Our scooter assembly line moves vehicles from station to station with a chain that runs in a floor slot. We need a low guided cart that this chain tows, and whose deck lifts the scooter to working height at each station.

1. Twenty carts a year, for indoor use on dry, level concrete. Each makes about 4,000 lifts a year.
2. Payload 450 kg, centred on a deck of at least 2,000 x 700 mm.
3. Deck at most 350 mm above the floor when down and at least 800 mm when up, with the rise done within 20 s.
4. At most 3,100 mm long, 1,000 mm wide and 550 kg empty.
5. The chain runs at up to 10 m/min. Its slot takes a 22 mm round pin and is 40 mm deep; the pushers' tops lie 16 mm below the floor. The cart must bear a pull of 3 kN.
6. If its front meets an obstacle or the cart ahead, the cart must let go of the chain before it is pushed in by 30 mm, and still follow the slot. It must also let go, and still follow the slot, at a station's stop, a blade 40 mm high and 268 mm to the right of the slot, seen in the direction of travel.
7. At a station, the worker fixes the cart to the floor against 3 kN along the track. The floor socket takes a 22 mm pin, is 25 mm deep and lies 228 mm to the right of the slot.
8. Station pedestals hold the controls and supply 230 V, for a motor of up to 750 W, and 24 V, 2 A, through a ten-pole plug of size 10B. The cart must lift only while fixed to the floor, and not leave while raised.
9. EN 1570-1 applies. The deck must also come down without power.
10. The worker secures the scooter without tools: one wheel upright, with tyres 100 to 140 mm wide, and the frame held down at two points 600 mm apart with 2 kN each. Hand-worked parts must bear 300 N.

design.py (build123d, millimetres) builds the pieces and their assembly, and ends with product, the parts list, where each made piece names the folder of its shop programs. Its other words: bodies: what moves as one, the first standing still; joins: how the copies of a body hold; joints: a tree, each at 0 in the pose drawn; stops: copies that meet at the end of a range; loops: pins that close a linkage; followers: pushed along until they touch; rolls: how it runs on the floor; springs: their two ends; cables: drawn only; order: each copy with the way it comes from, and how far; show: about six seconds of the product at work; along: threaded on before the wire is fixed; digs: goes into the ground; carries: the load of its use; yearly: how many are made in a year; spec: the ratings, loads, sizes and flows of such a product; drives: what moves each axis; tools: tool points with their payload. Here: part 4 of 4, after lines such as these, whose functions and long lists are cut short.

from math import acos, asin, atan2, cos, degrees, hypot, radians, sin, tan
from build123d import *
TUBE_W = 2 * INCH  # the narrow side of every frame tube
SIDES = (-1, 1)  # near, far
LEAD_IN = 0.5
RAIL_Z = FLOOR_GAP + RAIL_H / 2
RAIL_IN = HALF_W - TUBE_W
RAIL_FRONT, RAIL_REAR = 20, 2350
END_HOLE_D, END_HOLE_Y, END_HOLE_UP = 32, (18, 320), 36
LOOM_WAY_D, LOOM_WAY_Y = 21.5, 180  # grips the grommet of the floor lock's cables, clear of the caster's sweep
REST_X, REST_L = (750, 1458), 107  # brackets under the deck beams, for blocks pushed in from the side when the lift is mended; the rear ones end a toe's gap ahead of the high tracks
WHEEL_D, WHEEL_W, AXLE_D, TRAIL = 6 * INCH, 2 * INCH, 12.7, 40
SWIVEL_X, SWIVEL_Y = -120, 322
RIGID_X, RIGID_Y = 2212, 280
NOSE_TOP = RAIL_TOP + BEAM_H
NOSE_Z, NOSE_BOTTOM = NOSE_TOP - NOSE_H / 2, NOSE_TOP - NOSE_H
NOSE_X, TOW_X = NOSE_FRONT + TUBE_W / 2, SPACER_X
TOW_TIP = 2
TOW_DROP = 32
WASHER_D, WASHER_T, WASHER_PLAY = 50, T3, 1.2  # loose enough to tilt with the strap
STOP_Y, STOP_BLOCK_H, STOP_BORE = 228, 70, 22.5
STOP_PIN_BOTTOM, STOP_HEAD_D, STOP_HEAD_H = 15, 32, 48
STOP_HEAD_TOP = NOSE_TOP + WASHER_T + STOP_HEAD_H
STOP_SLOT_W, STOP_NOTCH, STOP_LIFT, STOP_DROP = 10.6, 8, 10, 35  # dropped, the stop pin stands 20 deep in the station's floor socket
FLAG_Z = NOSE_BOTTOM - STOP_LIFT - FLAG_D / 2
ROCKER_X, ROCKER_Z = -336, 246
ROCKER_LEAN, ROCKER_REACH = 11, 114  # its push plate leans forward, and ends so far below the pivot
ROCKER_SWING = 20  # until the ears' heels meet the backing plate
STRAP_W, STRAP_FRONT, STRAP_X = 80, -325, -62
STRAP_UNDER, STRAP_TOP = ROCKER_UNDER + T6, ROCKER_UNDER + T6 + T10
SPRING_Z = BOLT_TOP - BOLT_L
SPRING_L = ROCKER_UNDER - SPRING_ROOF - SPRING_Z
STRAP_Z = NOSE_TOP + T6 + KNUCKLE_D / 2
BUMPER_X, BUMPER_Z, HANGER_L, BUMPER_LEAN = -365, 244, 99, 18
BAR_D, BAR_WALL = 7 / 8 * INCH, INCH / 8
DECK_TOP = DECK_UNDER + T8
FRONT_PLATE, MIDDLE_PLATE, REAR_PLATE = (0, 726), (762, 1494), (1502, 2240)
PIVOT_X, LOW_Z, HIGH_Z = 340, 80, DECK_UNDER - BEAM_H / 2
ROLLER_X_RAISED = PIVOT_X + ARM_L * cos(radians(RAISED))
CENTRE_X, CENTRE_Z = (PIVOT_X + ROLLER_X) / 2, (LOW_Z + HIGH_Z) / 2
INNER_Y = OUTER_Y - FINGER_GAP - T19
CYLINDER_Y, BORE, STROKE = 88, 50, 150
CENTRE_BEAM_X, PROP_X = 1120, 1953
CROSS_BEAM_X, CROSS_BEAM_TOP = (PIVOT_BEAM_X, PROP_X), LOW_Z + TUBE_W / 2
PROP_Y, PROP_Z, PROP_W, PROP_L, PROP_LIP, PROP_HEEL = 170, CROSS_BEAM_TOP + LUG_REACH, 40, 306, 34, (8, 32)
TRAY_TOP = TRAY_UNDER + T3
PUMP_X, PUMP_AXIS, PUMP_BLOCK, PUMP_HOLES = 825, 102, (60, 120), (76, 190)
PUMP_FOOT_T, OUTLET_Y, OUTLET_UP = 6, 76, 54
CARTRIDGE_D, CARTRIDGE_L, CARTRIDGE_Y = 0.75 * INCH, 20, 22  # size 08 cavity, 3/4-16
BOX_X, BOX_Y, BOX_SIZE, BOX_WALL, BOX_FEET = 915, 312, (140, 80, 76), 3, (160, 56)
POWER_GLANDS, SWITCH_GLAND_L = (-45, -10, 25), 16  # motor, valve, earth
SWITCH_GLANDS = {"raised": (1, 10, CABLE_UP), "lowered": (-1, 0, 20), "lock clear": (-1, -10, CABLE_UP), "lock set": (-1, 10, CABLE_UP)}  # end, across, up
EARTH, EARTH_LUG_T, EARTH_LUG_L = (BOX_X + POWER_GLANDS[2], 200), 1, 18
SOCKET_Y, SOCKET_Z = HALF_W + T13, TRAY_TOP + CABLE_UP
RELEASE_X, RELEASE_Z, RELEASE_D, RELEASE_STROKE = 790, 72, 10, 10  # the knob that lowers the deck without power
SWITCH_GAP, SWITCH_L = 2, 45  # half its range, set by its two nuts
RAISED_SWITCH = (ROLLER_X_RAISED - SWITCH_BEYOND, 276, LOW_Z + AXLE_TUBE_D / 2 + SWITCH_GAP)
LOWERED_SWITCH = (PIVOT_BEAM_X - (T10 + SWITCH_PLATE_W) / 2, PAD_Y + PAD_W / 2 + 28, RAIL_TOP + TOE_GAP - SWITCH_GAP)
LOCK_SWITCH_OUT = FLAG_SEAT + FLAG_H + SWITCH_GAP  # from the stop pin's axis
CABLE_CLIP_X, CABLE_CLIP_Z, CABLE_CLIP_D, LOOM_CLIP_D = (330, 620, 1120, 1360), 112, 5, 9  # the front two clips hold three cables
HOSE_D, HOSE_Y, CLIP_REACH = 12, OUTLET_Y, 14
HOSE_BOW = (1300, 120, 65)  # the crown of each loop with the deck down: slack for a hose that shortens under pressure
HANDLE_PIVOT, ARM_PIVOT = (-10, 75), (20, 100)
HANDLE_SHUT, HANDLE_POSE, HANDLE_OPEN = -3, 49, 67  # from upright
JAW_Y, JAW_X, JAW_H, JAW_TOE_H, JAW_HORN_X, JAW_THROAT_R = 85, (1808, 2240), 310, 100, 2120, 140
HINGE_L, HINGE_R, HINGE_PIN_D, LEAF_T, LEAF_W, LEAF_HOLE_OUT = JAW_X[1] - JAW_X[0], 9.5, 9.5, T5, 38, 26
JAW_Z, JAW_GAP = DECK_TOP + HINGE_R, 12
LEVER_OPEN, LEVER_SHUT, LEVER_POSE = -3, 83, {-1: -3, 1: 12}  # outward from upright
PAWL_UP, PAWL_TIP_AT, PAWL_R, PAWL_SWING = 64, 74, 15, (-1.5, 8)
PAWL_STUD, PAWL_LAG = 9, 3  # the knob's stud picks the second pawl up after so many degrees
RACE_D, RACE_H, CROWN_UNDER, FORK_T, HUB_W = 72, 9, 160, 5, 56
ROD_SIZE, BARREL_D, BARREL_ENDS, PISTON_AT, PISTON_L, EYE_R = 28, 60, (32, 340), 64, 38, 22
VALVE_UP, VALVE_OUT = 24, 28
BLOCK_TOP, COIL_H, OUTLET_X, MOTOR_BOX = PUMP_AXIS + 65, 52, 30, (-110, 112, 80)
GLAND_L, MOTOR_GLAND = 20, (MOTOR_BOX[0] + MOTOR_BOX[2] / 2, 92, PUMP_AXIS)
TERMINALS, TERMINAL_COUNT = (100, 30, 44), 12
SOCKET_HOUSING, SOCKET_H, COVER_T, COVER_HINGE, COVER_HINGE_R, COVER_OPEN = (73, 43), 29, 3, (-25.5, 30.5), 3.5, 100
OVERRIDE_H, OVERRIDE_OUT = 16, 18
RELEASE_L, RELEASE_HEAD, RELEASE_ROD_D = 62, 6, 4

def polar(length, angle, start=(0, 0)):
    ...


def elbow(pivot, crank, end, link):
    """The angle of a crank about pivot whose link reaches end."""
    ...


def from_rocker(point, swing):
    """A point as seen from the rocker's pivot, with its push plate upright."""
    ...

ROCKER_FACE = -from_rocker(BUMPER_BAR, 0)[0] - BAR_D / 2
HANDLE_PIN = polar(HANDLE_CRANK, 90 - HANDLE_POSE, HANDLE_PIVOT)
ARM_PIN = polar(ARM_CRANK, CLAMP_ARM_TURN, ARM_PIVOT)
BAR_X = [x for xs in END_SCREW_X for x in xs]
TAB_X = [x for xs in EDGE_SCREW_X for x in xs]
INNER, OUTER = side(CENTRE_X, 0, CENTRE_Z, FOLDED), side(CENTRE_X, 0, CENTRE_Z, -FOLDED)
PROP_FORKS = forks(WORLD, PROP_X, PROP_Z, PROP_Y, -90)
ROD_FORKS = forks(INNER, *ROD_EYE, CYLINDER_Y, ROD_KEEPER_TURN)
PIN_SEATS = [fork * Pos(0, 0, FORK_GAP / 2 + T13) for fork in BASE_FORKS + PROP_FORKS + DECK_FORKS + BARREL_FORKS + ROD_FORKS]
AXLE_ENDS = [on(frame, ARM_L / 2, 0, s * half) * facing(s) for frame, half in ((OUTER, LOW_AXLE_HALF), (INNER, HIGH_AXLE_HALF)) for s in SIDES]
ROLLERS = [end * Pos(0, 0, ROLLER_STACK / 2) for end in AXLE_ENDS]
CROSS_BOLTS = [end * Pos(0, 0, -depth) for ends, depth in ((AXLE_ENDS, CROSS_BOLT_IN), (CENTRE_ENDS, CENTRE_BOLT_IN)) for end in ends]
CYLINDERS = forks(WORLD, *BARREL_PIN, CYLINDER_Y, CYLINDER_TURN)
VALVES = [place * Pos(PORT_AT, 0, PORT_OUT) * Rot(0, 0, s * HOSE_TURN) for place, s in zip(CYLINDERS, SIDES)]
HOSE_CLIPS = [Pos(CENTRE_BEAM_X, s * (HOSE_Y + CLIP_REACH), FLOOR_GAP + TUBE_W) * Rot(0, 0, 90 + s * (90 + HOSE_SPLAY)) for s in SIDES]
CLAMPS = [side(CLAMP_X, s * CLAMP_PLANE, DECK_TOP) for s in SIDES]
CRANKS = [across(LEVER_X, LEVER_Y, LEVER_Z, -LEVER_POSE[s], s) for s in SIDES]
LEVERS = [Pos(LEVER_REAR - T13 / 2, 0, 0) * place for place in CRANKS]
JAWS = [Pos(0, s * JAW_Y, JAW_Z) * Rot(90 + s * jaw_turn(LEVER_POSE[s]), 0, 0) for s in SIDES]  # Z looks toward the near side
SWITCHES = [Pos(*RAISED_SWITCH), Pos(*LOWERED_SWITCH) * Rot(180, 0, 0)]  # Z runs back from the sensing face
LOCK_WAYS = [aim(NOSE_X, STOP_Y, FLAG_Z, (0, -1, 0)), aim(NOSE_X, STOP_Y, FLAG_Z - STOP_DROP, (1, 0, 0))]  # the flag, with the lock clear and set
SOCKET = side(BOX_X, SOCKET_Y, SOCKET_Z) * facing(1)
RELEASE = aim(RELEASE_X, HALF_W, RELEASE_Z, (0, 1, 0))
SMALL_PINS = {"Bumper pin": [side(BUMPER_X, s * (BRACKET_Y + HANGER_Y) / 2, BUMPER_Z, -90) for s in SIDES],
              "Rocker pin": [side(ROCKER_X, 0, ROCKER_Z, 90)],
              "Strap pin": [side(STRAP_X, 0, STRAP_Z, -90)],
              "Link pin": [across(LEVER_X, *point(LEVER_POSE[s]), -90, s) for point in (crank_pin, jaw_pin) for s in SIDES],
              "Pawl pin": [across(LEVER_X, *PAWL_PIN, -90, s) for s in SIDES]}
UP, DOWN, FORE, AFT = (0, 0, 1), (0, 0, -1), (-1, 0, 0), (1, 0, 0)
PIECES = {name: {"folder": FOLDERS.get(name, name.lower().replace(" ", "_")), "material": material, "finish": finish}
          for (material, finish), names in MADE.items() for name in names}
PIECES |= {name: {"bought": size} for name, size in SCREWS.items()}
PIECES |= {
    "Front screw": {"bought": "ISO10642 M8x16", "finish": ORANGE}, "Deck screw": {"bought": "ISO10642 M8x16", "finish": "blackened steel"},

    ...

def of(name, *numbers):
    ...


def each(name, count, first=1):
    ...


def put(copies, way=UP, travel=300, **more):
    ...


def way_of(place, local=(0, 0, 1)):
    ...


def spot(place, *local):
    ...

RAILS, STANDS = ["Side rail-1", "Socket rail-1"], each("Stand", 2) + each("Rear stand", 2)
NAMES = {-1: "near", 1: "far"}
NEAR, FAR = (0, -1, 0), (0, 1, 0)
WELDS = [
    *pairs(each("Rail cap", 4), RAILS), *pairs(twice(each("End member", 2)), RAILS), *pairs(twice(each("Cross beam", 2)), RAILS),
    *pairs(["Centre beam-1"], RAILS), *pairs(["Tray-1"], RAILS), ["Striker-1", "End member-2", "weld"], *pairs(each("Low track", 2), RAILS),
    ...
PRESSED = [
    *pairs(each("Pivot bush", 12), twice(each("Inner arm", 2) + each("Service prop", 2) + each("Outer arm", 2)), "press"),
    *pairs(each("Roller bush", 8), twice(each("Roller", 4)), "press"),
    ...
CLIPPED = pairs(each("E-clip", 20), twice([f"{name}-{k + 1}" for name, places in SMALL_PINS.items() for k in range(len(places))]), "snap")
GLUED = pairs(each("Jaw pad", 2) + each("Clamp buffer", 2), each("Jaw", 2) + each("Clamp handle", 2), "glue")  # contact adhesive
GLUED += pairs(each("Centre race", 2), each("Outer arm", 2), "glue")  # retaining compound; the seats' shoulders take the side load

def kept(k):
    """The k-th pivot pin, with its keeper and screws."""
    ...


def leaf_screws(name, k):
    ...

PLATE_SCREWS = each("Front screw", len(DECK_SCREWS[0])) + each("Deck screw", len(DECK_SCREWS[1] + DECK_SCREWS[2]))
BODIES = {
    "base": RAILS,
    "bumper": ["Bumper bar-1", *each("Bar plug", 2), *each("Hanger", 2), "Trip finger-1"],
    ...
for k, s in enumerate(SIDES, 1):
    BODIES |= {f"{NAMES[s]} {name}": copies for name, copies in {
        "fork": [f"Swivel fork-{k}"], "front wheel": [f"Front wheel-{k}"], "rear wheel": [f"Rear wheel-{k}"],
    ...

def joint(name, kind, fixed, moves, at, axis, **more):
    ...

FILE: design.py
BUMPER_BACK = BUMPER_LEAN + ROCKER_SWING - ROCKER_LEAN - degrees(asin((ROCKER_FACE + BAR_D / 2 + from_rocker((BUMPER_X, BUMPER_Z), ROCKER_SWING)[0]) / HANGER_L))
BUMPER_OVER = 270 - BUMPER_LEAN - elbow((BUMPER_X, BUMPER_Z), HANGER_L, (NOSE_X - STOP_HEAD_D / 2, STOP_HEAD_TOP - LEAD_IN), BAR_D / 2)
STRAP_SWING = 21
BOLT_RISE, TOW_RISE = [(STRAP_X - x + WASHER_D / 2) * tan(radians(STRAP_SWING)) for x in (NOSE_X, TOW_X)]
PROP_OVER = 180 + degrees(atan2(PROP_Z - LOW_Z, PROP_X - ROLLER_X_RAISED))
PUSH = round(120 / 10 * 3.14 * BORE**2 / 4, -2)  # N from one cylinder at the relief valve's 120 bar

JOINTS = [
    joint("inner pivot", "hinge", "base", "inner arms", (PIVOT_X, 0, LOW_Z), NEAR),
    joint("centre pivot", "hinge", "inner arms", "outer arms", (CENTRE_X, 0, CENTRE_Z), FAR),
    joint("deck pivot", "hinge", "outer arms", "deck", (PIVOT_X, 0, HIGH_Z), NEAR),
    # the bumper lies on the rocker by its weight and an obstacle swings it back; a hand throws it over to park, after lifting the strap
    joint("bumper", "hinge", "base", "bumper", (BUMPER_X, 0, BUMPER_Z), NEAR, range=[-BUMPER_OVER, BUMPER_BACK], holds_by="hand"),
    joint("rocker", "hinge", "base", "rocker", (ROCKER_X, 0, ROCKER_Z), NEAR, range=[0, ROCKER_SWING]),
    # the rocker lifts the strap 8 degrees, which frees the tow pin; the rest of the range is for parking by hand
    joint("strap", "hinge", "base", "strap", (STRAP_X, 0, STRAP_Z), FAR, range=[0, STRAP_SWING]),
    joint("spring bolt", "slide", "base", "spring bolt", (NOSE_X, 0, NOSE_TOP), UP, range=[0, BOLT_RISE]),
    joint("lifting washer", "slide", "base", "lifting washer", (TOW_X, 0, STRAP_TOP), UP, range=[0, TOW_RISE]),
    joint("tow pin", "slide", "base", "tow pin", (TOW_X, 0, NOSE_Z), UP, range=[-TOW_DROP, TOW_RISE - TOW_DROP]),
    # the floor lock: the pin is lifted out of its notch by its handle, given a quarter turn, and drops into the station's floor socket
    joint("stop pin", "turn-slide", "base", "stop pin", (NOSE_X, STOP_Y, NOSE_Z), UP, range={"slide": [-STOP_DROP, STOP_LIFT], "turn": [0, 90]},
          after={"stop pin.slide": STOP_LIFT, "stop pin.turn": 90}, holds_by=["Lock handle-1", "Stop head-1"]),
    joint("socket cover", "hinge", "base", "socket cover", spot(SOCKET, 0, *COVER_HINGE), AFT, range=[0, COVER_OPEN], holds_by=["Socket-1", "Socket cover-1"]),
    joint("release knob", "slide", "base", "release knob", spot(RELEASE), FAR, range=[0, RELEASE_STROKE], holds_by=["Release sleeve-1", "Release knob-1"]),
]
LOOPS = [{"between": [frame, f"{NAMES[s]} {level} roller"], "at": spot(ROLLERS[first + k]), "axis": FAR, "type": "slot", "along": AFT}
         for frame, level, first in (("base", "low", 0), ("deck", "high", 2)) for k, s in enumerate(SIDES)]
STOPS = [{"joint": "bumper", "at": BUMPER_BACK, "between": ["Bumper bar-1", "Rocker-1"]},
         {"joint": "rocker", "at": ROCKER_SWING, "between": ["Rocker ear-1", "Backing plate-1"]},
         {"joint": "bumper", "at": -BUMPER_OVER, "between": ["Bumper bar-1", "Stop head-1"]},
         {"joint": "stop pin.slide", "at": -STOP_DROP, "between": ["Lock handle-1", "Stop head-1"]},
         {"joint": "stop pin.slide", "at": STOP_LIFT, "between": ["Lock flag-1", "Nose tube-1"]}]
FOLLOWERS = [{"joint": "rocker", "between": ["Rocker-1", "Bumper bar-1"], "toward": -1},
             {"joint": "strap", "between": ["Strap-1", "Rocker-1"], "toward": -1},
             {"joint": "spring bolt", "between": ["Strap washer-1", "Strap-1"], "toward": -1},
             {"joint": "lifting washer", "between": ["Lifting washer-1", "Strap-1"], "toward": -1},
             {"joint": "tow pin", "between": ["Spring pin-1", "Lifting washer-1"], "toward": -1}]
for k, s in enumerate(SIDES):
    n, copy, outward = NAMES[s], k + 1, (-s, 0, 0)
    crank_range = [LEVER_OPEN - LEVER_POSE[s], LEVER_SHUT - LEVER_POSE[s]]
    handle_range = [HANDLE_POSE - HANDLE_OPEN, HANDLE_POSE - HANDLE_SHUT]
    JOINTS += [
        joint(f"{n} swivel", "hinge", "base", f"{n} fork", (SWIVEL_X, s * SWIVEL_Y, CROWN_UNDER), UP),
        joint(f"{n} front wheel", "hinge", f"{n} fork", f"{n} front wheel", (SWIVEL_X + TRAIL, s * SWIVEL_Y, WHEEL_D / 2), NEAR),
        joint(f"{n} rear wheel", "hinge", "base", f"{n} rear wheel", (RIGID_X, s * RIGID_Y, WHEEL_D / 2), NEAR),
        joint(f"{n} low roller", "hinge", "outer arms", f"{n} low roller", spot(ROLLERS[k]), NEAR),
        joint(f"{n} high roller", "hinge", "inner arms", f"{n} high roller", spot(ROLLERS[k + 2]), NEAR),
        joint(f"{n} barrel", "hinge", "outer arms", f"{n} barrel", spot(CYLINDERS[k]), FAR),
        joint("lift" if s < 0 else "far cylinder", "slide", f"{n} barrel", f"{n} rod", spot(CYLINDERS[k], PISTON_AT + STROKE, 0, 0), way_of(CYLINDERS[k], AFT),
              range=[0, STROKE]),
        # a prop lies by its weight at either end of its swing
        joint(f"{n} prop", "hinge", "base", f"{n} prop", (PROP_X, s * PROP_Y, PROP_Z), NEAR, range=[0, PROP_OVER], after={"lift": STROKE}, holds_by="hand"),
        joint(f"{n} clamp", "hinge", "deck", f"{n} clamp handle", spot(CLAMPS[k], *HANDLE_PIVOT, 0), NEAR, range=handle_range,
              holds_by=[f"Clamp base-{copy}", f"Clamp handle-{copy}"]),
        joint(f"{n} clamp link", "hinge", f"{n} clamp handle", f"{n} clamp link", spot(CLAMPS[k], *HANDLE_PIN, 0), NEAR),
        joint(f"{n} clamp arm", "hinge", "deck", f"{n} clamp arm", spot(CLAMPS[k], *ARM_PIVOT, 0), NEAR),
        # to open the vise, the lever takes the load off the pawls while their knob is lifted, and the jaw is swung back
        joint(f"{n} crank", "hinge", "deck", f"{n} crank", spot(CRANKS[k]), outward, range=crank_range, holds_by=[f"Pawl-{copy}", f"Crank-{copy}"]),
        # the lever's angle counts from the crank's dog: at 0 it drives the crank, and from there it can be stood up again
        joint(f"{n} lever", "hinge", f"{n} crank", f"{n} lever", spot(LEVERS[k]), outward, range=[LEVER_OPEN - LEVER_SHUT, 0],
              after={f"{n} crank": crank_range[1]}, holds_by=[f"Lever-{copy}", f"Stand-{copy}"]),
        joint(f"{n} pawl", "hinge", "deck", f"{n} pawl", spot(SMALL_PINS["Pawl pin"][k]), (s, 0, 0), range=list(PAWL_SWING)),
        joint(f"{n} second pawl", "hinge", f"{n} pawl", f"{n} second pawl", spot(SMALL_PINS["Pawl pin"][k]), (s, 0, 0), range=[-PAWL_LAG, PAWL_LAG]),
        joint(f"{n} vise link", "hinge", f"{n} crank", f"{n} vise link", spot(SMALL_PINS["Link pin"][k]), outward),
        joint(f"{n} jaw", "hinge", "deck", f"{n} jaw", (JAW_X[0] + HINGE_L / 2, s * JAW_Y, JAW_Z), (s, 0, 0)),
    ]
    LOOPS += [{"between": [f"{n} rod", "inner arms"], "at": spot(ROD_FORKS[k]), "axis": FAR},
              {"between": [f"{n} clamp link", f"{n} clamp arm"], "at": spot(CLAMPS[k], *ARM_PIN, 0), "axis": FAR},
              {"between": [f"{n} vise link", f"{n} jaw"], "at": spot(SMALL_PINS["Link pin"][k + 2]), "axis": AFT}]
    FOLLOWERS += [{"joint": f"{n} {name.lower()}", "between": [f"{name}-{copy}", f"Crank-{copy}"], "toward": -1} for name in ("Pawl", "Second pawl")]
    STOPS += [*[{"joint": f"{n} crank", "at": at, "between": [f"Lever-{copy}", f"{stop}-{copy}"]} for at, stop in zip(crank_range, ("Pawl hub", "Lever stop"))],
              *[{"joint": f"{n} lever", "at": at, "between": [f"Lever-{copy}", f"{stop}-{copy}"]} for at, stop in ((0, "Crank dog"), (LEVER_OPEN - LEVER_SHUT, "Pawl hub"))],
              *[{"joint": f"{n} clamp", "at": at, "between": [f"Clamp handle-{copy}", f"Clamp base-{copy}"]} for at in handle_range],
              {"joint": f"{n} prop", "at": 0, "between": [f"Service prop-{copy}", "Cross beam-2"]},
              {"joint": f"{n} prop", "at": PROP_OVER, "between": [f"Service prop-{copy}", "Low axle-1"]}]


def one_by_one(copies, ways, travel=150):
    return [put(copy, way, travel) for copy, way in zip(copies, ways * len(copies))]


def pinning(*numbers):
    """Pin, then keeper from the side, then its two screws."""
    steps = []
    for k in numbers:
        place, (pin, keeper, *screws) = PIN_SEATS[k - 1], kept(k)
        steps += [put(pin, way_of(place), 55),
                  {"put": [keeper], "path": [[6 * v for v in way_of(place, AFT)], [40 * v for v in way_of(place)]]}, put(screws, way_of(place), 20)]
    return steps


def clipping(name, k, way, travel):
    """A small pin along way, then its two clips."""
    pins = [(pin, j) for pin, places in SMALL_PINS.items() for j in range(1, len(places) + 1)]
    first = 2 * pins.index((name, k)) + 1
    return [put(f"{name}-{k}", way, travel), put(each("E-clip", 2, first), way_of(SMALL_PINS[name][k - 1], FORE), 18)]


def group(name, first, *steps):
    return {"group": name, "steps": [{"put": [first] if isinstance(first, str) else first}, *steps]}


def forked(name, tube, lugs, way):
    """A cross tube with its two forks: welded on a jig bar, and reamed in line from both open ends before it goes into its frame."""
    return group(name, tube, put(lugs, way, 60))


def bolting(k):
    return [put(f"Cross bolt-{k}", way_of(CROSS_BOLTS[k - 1], FORE), 55), put(f"Cross nut-{k}", way_of(CROSS_BOLTS[k - 1], AFT), 20)]


def rolling(k):
    out = way_of(AXLE_ENDS[k - 1])
    return [group(f"roller {k}", f"Roller-{k}", put(f"Roller bush-{2 * k - 1}", out, 20), put(f"Roller bush-{2 * k}", [-v for v in out], 20)),
            put(f"@roller {k}", out, 40), put(f"Roller pin-{k}", out, 90), *bolting(k)]


BASE_STEPS = [
    {"put": ["Side rail-1"]}, group("tray", "Tray-1", put(each("Pump nut", 4) + each("Tray nut", 5), DOWN, 15)), put("@tray"),
    forked("pivot beam", "Cross beam-1", each("Base lug", 4), AFT), put("@pivot beam"),
    forked("prop beam", "Cross beam-2", each("Base lug", 4, 5), UP), put("@prop beam"),
    put(each("End member", 2) + ["Centre beam-1"]), put("Socket rail-1", FAR, 60), put("Socket plate-1", FAR, 30),
    put(each("Rail cap", 2), FORE, 30), put(each("Rail cap", 2, 3) + ["Striker-1"], AFT, 60), put(each("Low track", 2) + each("Rest bracket", 4)),
    put(each("Rest pad", 4) + each("Swivel mount", 2)), put(each("Switch plate", 2)), put(each("Front cheek", 2) + each("Rear cheek", 2)),
    put(each("Wheel mount", 2)), put("Nose angle-1", FORE, 100), put(each("Nose spacer", 2) + ["Tow bridge-1"], FORE, 80), put(each("Guard", 2), DOWN, 150),
    put("Nose tube-1", FORE, 80), put("Stop block-1", DOWN, 80), put("Stop guide-1", DOWN, 20), put("Stop sleeve-1", DOWN, 20),
    put("Stop washer-1", UP, 20), put("Stop head-1", UP, 20), put(["Backing plate-1", "Pointer rod-1"], FORE, 20),
    put(each("Bumper bracket", 2) + each("Rocker lug", 2), FORE, 60), put("Hinge plate-1", UP, 40), put(each("Fixed knuckle", 2), UP, 40),
    *[put([f"Swivel plate-{k}", f"Swivel fork-{k}", f"Front wheel-{k}"], DOWN, 200) for k in (1, 2)],
    *[put([f"Rigid fork-{k}", f"Rear wheel-{k}"], DOWN, 200) for k in (1, 2)], put(each("Caster bolt", 16), DOWN, 200),
    *[step for k in (1, 2) for step in (
        group(f"prop {k}", f"Service prop-{k}", *one_by_one(each("Pivot bush", 2, 3 + 2 * k), [way_of(PROP_FORKS[k - 1], w) for w in (UP, DOWN)], 20)),
        put(f"@prop {k}", UP, 150), *pinning(k + 2))],
]
CLIP_STEPS = [
    put(each("Limit switch", 2), UP, 80), put(of("Switch nut", 1, 4), UP, 40),
    *[{"put": [f"Switch nut-{k}"], "path": [[0, 0, -30], [0, aside, 0], [0, 0, 200]]} for k, aside in ((2, -60), (3, 60))],
    put(["Release sleeve-1", "Release knob-1"], FAR, 70), {"put": ["Release nut-1"], "path": [[0, -120, 0], [0, 0, 200]]},
    put(each("Hose clip", 2), UP, 20), put(each("Loom clip", 2) + each("Cable clip", 2), NEAR, 20),
    put(each("Hose clip screw", 2), UP, 15), put("Grommet-2", FORE, 60),
    {"put": each("Cable clip screw", len(CABLE_CLIP_X)), "path": [[0, -25, 0], [0, 0, 150]]}, put("Earth lug-1", UP, 30), put("Earth screw-1", UP, 30),
]
SCISSOR_STEPS = [
    group("inner frame", "Inner arm-1", put(each("Inner tube", 2)), put("Inner arm-2", FAR, 40), put(["High axle-1", "Centre tube-1"], FAR, 480),
          put(each("Rod lug", 4), way_of(INNER, (1, 1, 0)), 100), *one_by_one(each("Pivot bush", 4), [FAR, NEAR, NEAR, FAR], 25)),
    *[group(f"cylinder {k}", [f"Cylinder barrel-{k}", f"Piston rod-{k}"], put(of("Eye bush", k, k + 2), NEAR, 30)) for k in (1, 2)],
    forked("thrust tube", "Outer tube-2", each("Barrel lug", 4), way_of(OUTER, FORE)),
    group("scissor", "Outer arm-1", put("Outer tube-1"), put("@thrust tube"), put("Outer arm-2", FAR, 40), put("Low axle-1", FAR, 660),
          *one_by_one(each("Pivot bush", 4, 9), [FAR, NEAR, NEAR, FAR], 25),
          *[put([f"Centre race-{k}", f"Centre ball-{k}"], out, 25) for k, out in ((1, NEAR), (2, FAR))],
          put("@inner frame", way_of(INNER, AFT), 1700), *one_by_one(each("Centre pin", 2), [NEAR, FAR], 110), *bolting(5), *bolting(6),
          *[step for k in range(1, 5) for step in rolling(k)],
          *[put(f"@cylinder {k}", UP, 250) for k in (1, 2)], *pinning(7, 8, 9, 10),
          *one_by_one(each("Burst valve", 2), [FAR, NEAR], 15)),
    {"put": ["@scissor"], "path": [[50, 0, 0], [0, 0, 320]]}, *pinning(1, 2),
]
POWER_STEPS = [
    group("power unit", "Pump block-1", put("Lowering valve-1", UP, 30), put("Pump motor-1", FORE, 30), put(each("Flange screw", 4), FORE, 240),
          put("Tank seal-1", AFT, 90), put("Oil tank-1", AFT, 90), put(each("Flange screw", 4, 5), AFT, 190)),
    put("@power unit"), put(each("Pump screw", 4), UP, 220),
    put("Grommet-1", NEAR, 60), put(["Terminal box-1", "Terminals-1", "Box lid-1"]), put(each("Box screw", 4), UP, 100),
    put(["Socket-1", "Socket cover-1"], FAR, 40), put(each("Socket screw", 4), FAR, 40),
]
DECK_STEPS = [
    forked("deck pivot tube", "Deck tube-1", each("Deck lug", 4), AFT),
    group("deck frame", "Deck beam-1", put("@deck pivot tube", UP, 100), put(["Deck tube-2", "Vise bar-1"] + each("Deck bar", len(BAR_X)), UP, 100),
          put("Deck beam-2", FAR, 60), put(each("Deck tab", 2 * len(TAB_X)) + each("High track", 2), UP, 100)),
    {"put": ["@deck frame"], "path": [[-50, 0, 0], [0, 0, 150]]}, *pinning(5, 6),
]
TOW_STEPS = [
    group("sleeve", "Guide sleeve-1", *one_by_one(each("Guide bush", 2), [UP, DOWN], 25)), put("@sleeve", UP, 240), put("Spring barrel-1", UP, 160),
    put(["Sleeve collar-1", "Tow collar-1"], DOWN, 135), put(each("Collar screw", 2), FAR, 15),
    group("rocker weldment", "Rocker-1", put(each("Rocker ear", 2), (1, 0, -1), 60)), put("@rocker weldment", UP, 150), *clipping("Rocker pin", 1, NEAR, 120),
    group("strap weldment", "Strap-1", put("Strap knuckle-1", AFT, 30)), put("@strap weldment", UP, 40), *clipping("Strap pin", 1, NEAR, 140),
    put(["Strap washer-1", "Lifting washer-1"], UP, 20),
    group("sprung bolt", "Spring bolt-1", put("Strap spring-1", UP, 210)), put("@sprung bolt", DOWN, 220), put("Spring nut-1", UP, 45),
    group("crossed tow pin", "Tow pin-1", put("Spring pin-1", NEAR, 45)), put("@crossed tow pin", UP, 330),
    group("lock pin", "Stop pin-1", put("Lock handle-1", NEAR, 30)), put("@lock pin", UP, 310), put("Lock flag-1", NEAR, 45),
    *one_by_one(each("Lock sensor", 2), [NEAR, AFT], 15), *one_by_one(each("Sensor nut", 2), [NEAR, AFT], 40),
    group("bumper weldment", "Bumper bar-1", put(each("Hanger", 2), UP, 30), put("Trip finger-1", DOWN, 30)), put("@bumper weldment", FORE, 100),
    *clipping("Bumper pin", 1, NEAR, 30), *clipping("Bumper pin", 2, FAR, 30), *one_by_one(each("Bar plug", 2), [NEAR, FAR], 20),
]
FIXTURE_STEPS = [
    group("vise plate", "Rear plate-1", put(STANDS, UP, 40), put(each("Lever stop", 2), AFT, 60)),
    put(["Front plate-1", "Middle plate-1"], UP, 40), put("@vise plate", UP, 40), put(PLATE_SCREWS, UP, 30),
    *[step for k in (1, 2) for step in (group(f"riser {k}", f"Clamp foot-{k}", put(f"Clamp riser-{k}", UP, 20)), put(f"@riser {k}", UP, 20))],
    put(each("Foot screw", 8), UP, 70),
    *[step for k, out in ((1, NEAR), (2, FAR)) for step in (
        put([f"Clamp {part}-{k}" for part in ("base", "arm", "tip", "link", "handle", "grip")], out, 60), put(each("Clamp screw", 2, 2 * k - 1), out, 25))],
    put(each("Clamp buffer", 2), way_of(CLAMPS[0], (*polar(1, 90 - HANDLE_POSE), 0)), 80),
    *[step for k, s in enumerate(SIDES, 1) for outward in [way_of(JAWS[k - 1], (0, 0, -s))] for step in (
        group(f"crank {k}", f"Crank-{k}", put(f"Crank dog-{k}", FORE, 20), *one_by_one(each("Vise link", 2, 2 * k - 1), [FORE, AFT], 20),
              *clipping("Link pin", k, AFT, 40)),
        put(f"@crank {k}", (0, -s, 0.5), 150), put(f"Pivot sleeve-{k}", AFT, 40),
        group(f"pawl {k}", f"Pawl hub-{k}", put(f"Second pawl-{k}", AFT, 30), put(f"Pawl-{k}", AFT, 30)), put(f"@pawl {k}", (0, -0.2 * s, 1), 100),
        *clipping("Pawl pin", k, AFT, 60), put(f"Pawl knob-{k}", AFT, 40),
        group(f"lever {k}", f"Lever-{k}", put(f"Lever rod-{k}", way_of(LEVERS[k - 1], FAR), 50), put(f"Knob-{k}", way_of(LEVERS[k - 1], FAR), 25)),
        put(f"@lever {k}", way_of(LEVERS[k - 1], FAR), 120), put(f"Wave washer-{k}", FORE, 20),
        put(f"Pivot bolt-{k}", FORE, 80), put(f"Pivot nut-{k}", AFT, 30),
        group(f"jaw {k}", f"Jaw-{k}", put(f"Jaw lug-{k}", outward, 30), put(f"Jaw pad-{k}", [-v for v in outward], 20),
              put([f"Deck leaf-{k}", f"Jaw leaf-{k}"], way_of(JAWS[k - 1], (0, -1, 0)), 60), put(leaf_screws("Jaw screw", k), outward, 15)),
        put(f"@jaw {k}", (0, -s, 1), 100), put(leaf_screws("Hinge screw", k), UP, 15),
        *clipping("Link pin", k + 2, AFT, 40))],
]


def lead(d, *points, finish="black rubber"):
    return {"d": d, "finish": finish, "through": [[p[0], list(p[1]), list(p[2])] if isinstance(p[0], str) else ["base", list(p[0]), list(p[1])] for p in points]}


def switch_exit(name):
    """From the terminals out through that switch's gland."""
    s, y, z = SWITCH_GLANDS[name]
    return [((x, BOX_Y + y, TRAY_TOP + z), (s, 0, 0)) for x in (STRIP_X + s * TERMINALS[0] / 2, BOX_X + s * (BOX_SIZE[0] / 2 + SWITCH_GLAND_L + 5))]


def loom(name, angle):
    """One of the three cables that run forward along the rail; it lies at that angle in their clips."""
    y, z = polar(2.4, angle, (RAIL_IN - LOOM_CLIP_D / 2 - 1, CLIP_Z))
    return [*switch_exit(name), ((REST_X[0], y - 14, z - 22), (-1, 0.2, 0.25)), *[((x, y, z), FORE) for x in (CABLE_CLIP_X[1] + 6, CABLE_CLIP_X[0] - 6)]]


def through_end_member(aside):
    return [((x, LOOM_WAY_Y + aside, RAIL_Z + END_HOLE_UP + aside), FORE) for x in (RAIL_FRONT + TUBE_W + 5, SWIVEL_X)]


STRIP_X, STRIP_Y, GLAND_Y = BOX_X - 8, TERMINALS[1] / 2, BOX_Y - BOX_SIZE[1] / 2 - GLAND_L
CLIP_Y, CLIP_Z = RAIL_IN - CABLE_CLIP_D / 2 - 1, CABLE_CLIP_Z + CLIP_REACH

# Supply: the station pedestal holds the contactor, the 24 V supply, the hold-to-run switches and the emergency stop, which cuts both rails.
# 230 V, 5 A (20 A starting): socket pole 1 -> T8 A fuse, and pole 6 -> terminals -> pump motor, 3 x 1.5 mm2; poles 2 and 7 stay empty, between mains and 24 V.
# Earth: the socket's leading contact -> earth terminal -> the motor's case, and by its own lead to the screw on a bare spot of the tray.
# 24 V, limited to 2 A by its supply: poles 3, 8 -> terminals -> lowering valve, 0.8 A; unpowered, it and the check valve hold the deck.
# 24 V from pole 4 feeds two chains of switches, whose returns go to pole 9:
#   lock set (make) -> raised (break) -> pole 5 -> the pump's contactor, so the deck rises only on a cart that is locked to the floor;
#   lock clear (make) -> lowered (make) -> pole 10 -> the pedestal's release relay, so a locked or raised cart is not let go.
# The floor chain runs on while a cart stands: the station's stop keeps its tow pin tripped, and sinks only if the plug was pulled with
# pole 10 live, and is parked. Without power, the knob on the far rail opens the lowering valve by a pull cable.
# Oil, 90 bar at lift-off and 120 at the relief valve: each outlet of the pump block -> hose -> burst valve -> cylinder.
CABLES = [
    lead(12, ((BOX_X, SOCKET_Y, SOCKET_Z), NEAR), ((BOX_X, BOX_Y + STRIP_Y, SOCKET_Z), NEAR)),
    lead(8, ((BOX_X + POWER_GLANDS[0], BOX_Y - STRIP_Y, SOCKET_Z), NEAR), ((BOX_X + POWER_GLANDS[0], GLAND_Y - 5, SOCKET_Z), NEAR),
         ((PUMP_X + 25, 160, SOCKET_Z - 12), (-0.7, -1, 0)), ((PUMP_X - 5, 112, SOCKET_Z + 15), (-0.2, -0.5, 1)),
         *[((PUMP_X + MOTOR_GLAND[0] + out, MOTOR_GLAND[1], TRAY_TOP + PUMP_AXIS), FORE) for out in (GLAND_L + 5, 0)]),
    lead(6, ((BOX_X + POWER_GLANDS[1], BOX_Y - STRIP_Y, SOCKET_Z), NEAR), ((BOX_X + POWER_GLANDS[1], GLAND_Y - 5, SOCKET_Z), NEAR),
         ((BOX_X + POWER_GLANDS[1], INNER_Y - 10, SOCKET_Z - 14), NEAR), ((PUMP_X + 40, 108, TRAY_TOP + PUMP_AXIS + 20), (-0.4, 0, 1)),
         ((PUMP_X, 70, TRAY_TOP + BLOCK_TOP + COIL_H / 2), NEAR)),
    lead(4, ((EARTH[0], BOX_Y - STRIP_Y, SOCKET_Z), NEAR), ((EARTH[0], GLAND_Y, SOCKET_Z), NEAR), ((EARTH[0], EARTH[1] + EARTH_LUG_L, TRAY_TOP + 3), NEAR),
         finish="#9bbf2a plastic"),
    lead(4, *switch_exit("raised"), *[((x, CLIP_Y, CLIP_Z), AFT) for x in CABLE_CLIP_X[2:]], ((RAISED_SWITCH[0] - 60, CLIP_Y - 12, 134), (1, -0.2, 0.1)),
         ((RAISED_SWITCH[0] - 14, CLIP_Y - 35, 160), (0.5, -1, 0.9)), (spot(SWITCHES[0], 0, 22, 79), NEAR), (spot(SWITCHES[0], 0, 0, SWITCH_L), DOWN)),
    lead(4, *loom("lowered", 270), *[((LOWERED_SWITCH[0] + 10, y, CROSS_BEAM_TOP + 4), NEAR) for y in (RAIL_IN - 70, LOWERED_SWITCH[1] + 60)],
         (spot(SWITCHES[1], 0, 0, SWITCH_L), UP)),
    lead(4, *loom("lock clear", 150), *through_end_member(-3), ((NOSE_X + 30, STOP_Y - 95, FLAG_Z), FORE), (spot(LOCK_WAYS[0], 0, 0, LOCK_SWITCH_OUT + SWITCH_L), FAR)),
    lead(4, *loom("lock set", 30), *through_end_member(3), (spot(LOCK_WAYS[1], 0, 0, LOCK_SWITCH_OUT + SWITCH_L), FORE)),
    lead(5, (spot(RELEASE, 0, 0, -RELEASE_L), NEAR), ((RELEASE_X, INNER_Y + 10, RELEASE_Z - 6), NEAR), ((RELEASE_X + 4, 122, 120), UP), ((RELEASE_X + 12, 116, 220), UP),
         ((PUMP_X, CARTRIDGE_Y + OVERRIDE_OUT, TRAY_TOP + BLOCK_TOP + COIL_H + OVERRIDE_H / 2), NEAR)),
    *[lead(HOSE_D - 1, ((PUMP_X + OUTLET_X, s * OUTLET_Y, TRAY_TOP + OUTLET_UP), AFT),
           *[(spot(clip, -s * along, CLIP_REACH, HOSE_D / 2 + 1), way_of(clip, (-s, 0, 0))) for along in (-10, 10)],
           ((HOSE_BOW[0], s * HOSE_BOW[1], HOSE_BOW[2]), AFT),
           (f"{NAMES[s]} barrel", spot(valve, VALVE_OUT, 0, VALVE_UP), way_of(valve, FORE))) for s, clip, valve in zip(SIDES, HOSE_CLIPS, VALVES)],
]

CLAMPS_SHUT = {f"{n} clamp": HANDLE_POSE - HANDLE_SHUT for n in NAMES.values()}
PAYLOAD, LEVER_ON_TYRE = 450, 72  # kg; the tooth for a tyre 120 wide
product = {
    "name": "Tow-line assembly cart with scissor lift",
    "yearly": 20,
    "pieces": PIECES,
    "bodies": BODIES,
    "joins": WELDS + PRESSED + CLIPPED + GLUED,
    "joints": JOINTS,
    "loops": LOOPS,
    "stops": STOPS,
    "followers": FOLLOWERS,
    "springs": [{"copy": "Strap spring-1", "from": ["spring bolt", [NOSE_X, 0, SPRING_Z]], "to": ["base", [NOSE_X, 0, SPRING_Z + SPRING_L]]}],
    # no wheel is driven: the plant's floor chain pulls the tow pin
    "rolls": {"along": FORE, "wheels": [[f"{NAMES[s]} {end.lower()} wheel", f"{end} wheel-{k}"] for end in ("Front", "Rear") for k, s in enumerate(SIDES, 1)]},
    "digs": ["Tow pin-1", "Stop pin-1"],  # into the floor's chain slot, and into the station's socket
    # One motor and pump feed both cylinders, which push together and are lowered by the deck's weight.
    # The brake is the check valve with the lowering valve shut, and the oil is drawn only as two hoses
    "drives": [{"joint": name, "by": [f"Cylinder barrel-{k}", f"Piston rod-{k}"], "rated": PUSH, "peak": PUSH, "speed": 10, "brake": True}
               for k, name in enumerate(("lift", "far cylinder"), 1)],
    "tools": [{"on": "Middle plate-1", "at": [sum(MIDDLE_PLATE) / 2, 0, DECK_TOP], "payload_kg": PAYLOAD}],
    "carries": [{"on": ["Front plate-1", "Middle plate-1", "Rear plate-1"], "newtons": round(PAYLOAD * 9.81)}],
    "cables": CABLES,
    "order": BASE_STEPS + CLIP_STEPS + SCISSOR_STEPS + POWER_STEPS + DECK_STEPS + TOW_STEPS + FIXTURE_STEPS,
    "show": [{"move": {"roll": 700}, "seconds": 1.3},
             {"move": {"bumper": 18, "stop pin.slide": STOP_LIFT}, "seconds": 0.5},
             {"move": {"stop pin.turn": 90}, "seconds": 0.3},
             {"move": {"stop pin.slide": -STOP_DROP, **CLAMPS_SHUT}, "seconds": 0.5},
             {"move": {f"{NAMES[s]} crank": LEVER_ON_TYRE - LEVER_POSE[s] for s in SIDES}, "seconds": 0.8},
             {"move": {f"{NAMES[s]} lever": LEVER_OPEN - LEVER_ON_TYRE for s in SIDES}, "seconds": 0.5},
             {"move": {"lift": STROKE}, "seconds": 1.8},
             {"move": {"lift": 0}, "seconds": 1.3}],
    "spec": {"grams": 475000, "volts": 230, "watts": 750,
             "loads": [{"on": "Tow pin-1", "newtons": 3000, "way": FORE, "at": [TOW_X, 0, TOW_TIP]},
                       {"on": "Stop pin-1", "newtons": 3000, "way": AFT, "at": [NOSE_X, STOP_Y, STOP_PIN_BOTTOM + TOW_TIP]},
                       *[{"joint": f"{n} lever", "newtons": 300} for n in NAMES.values()]]},
}
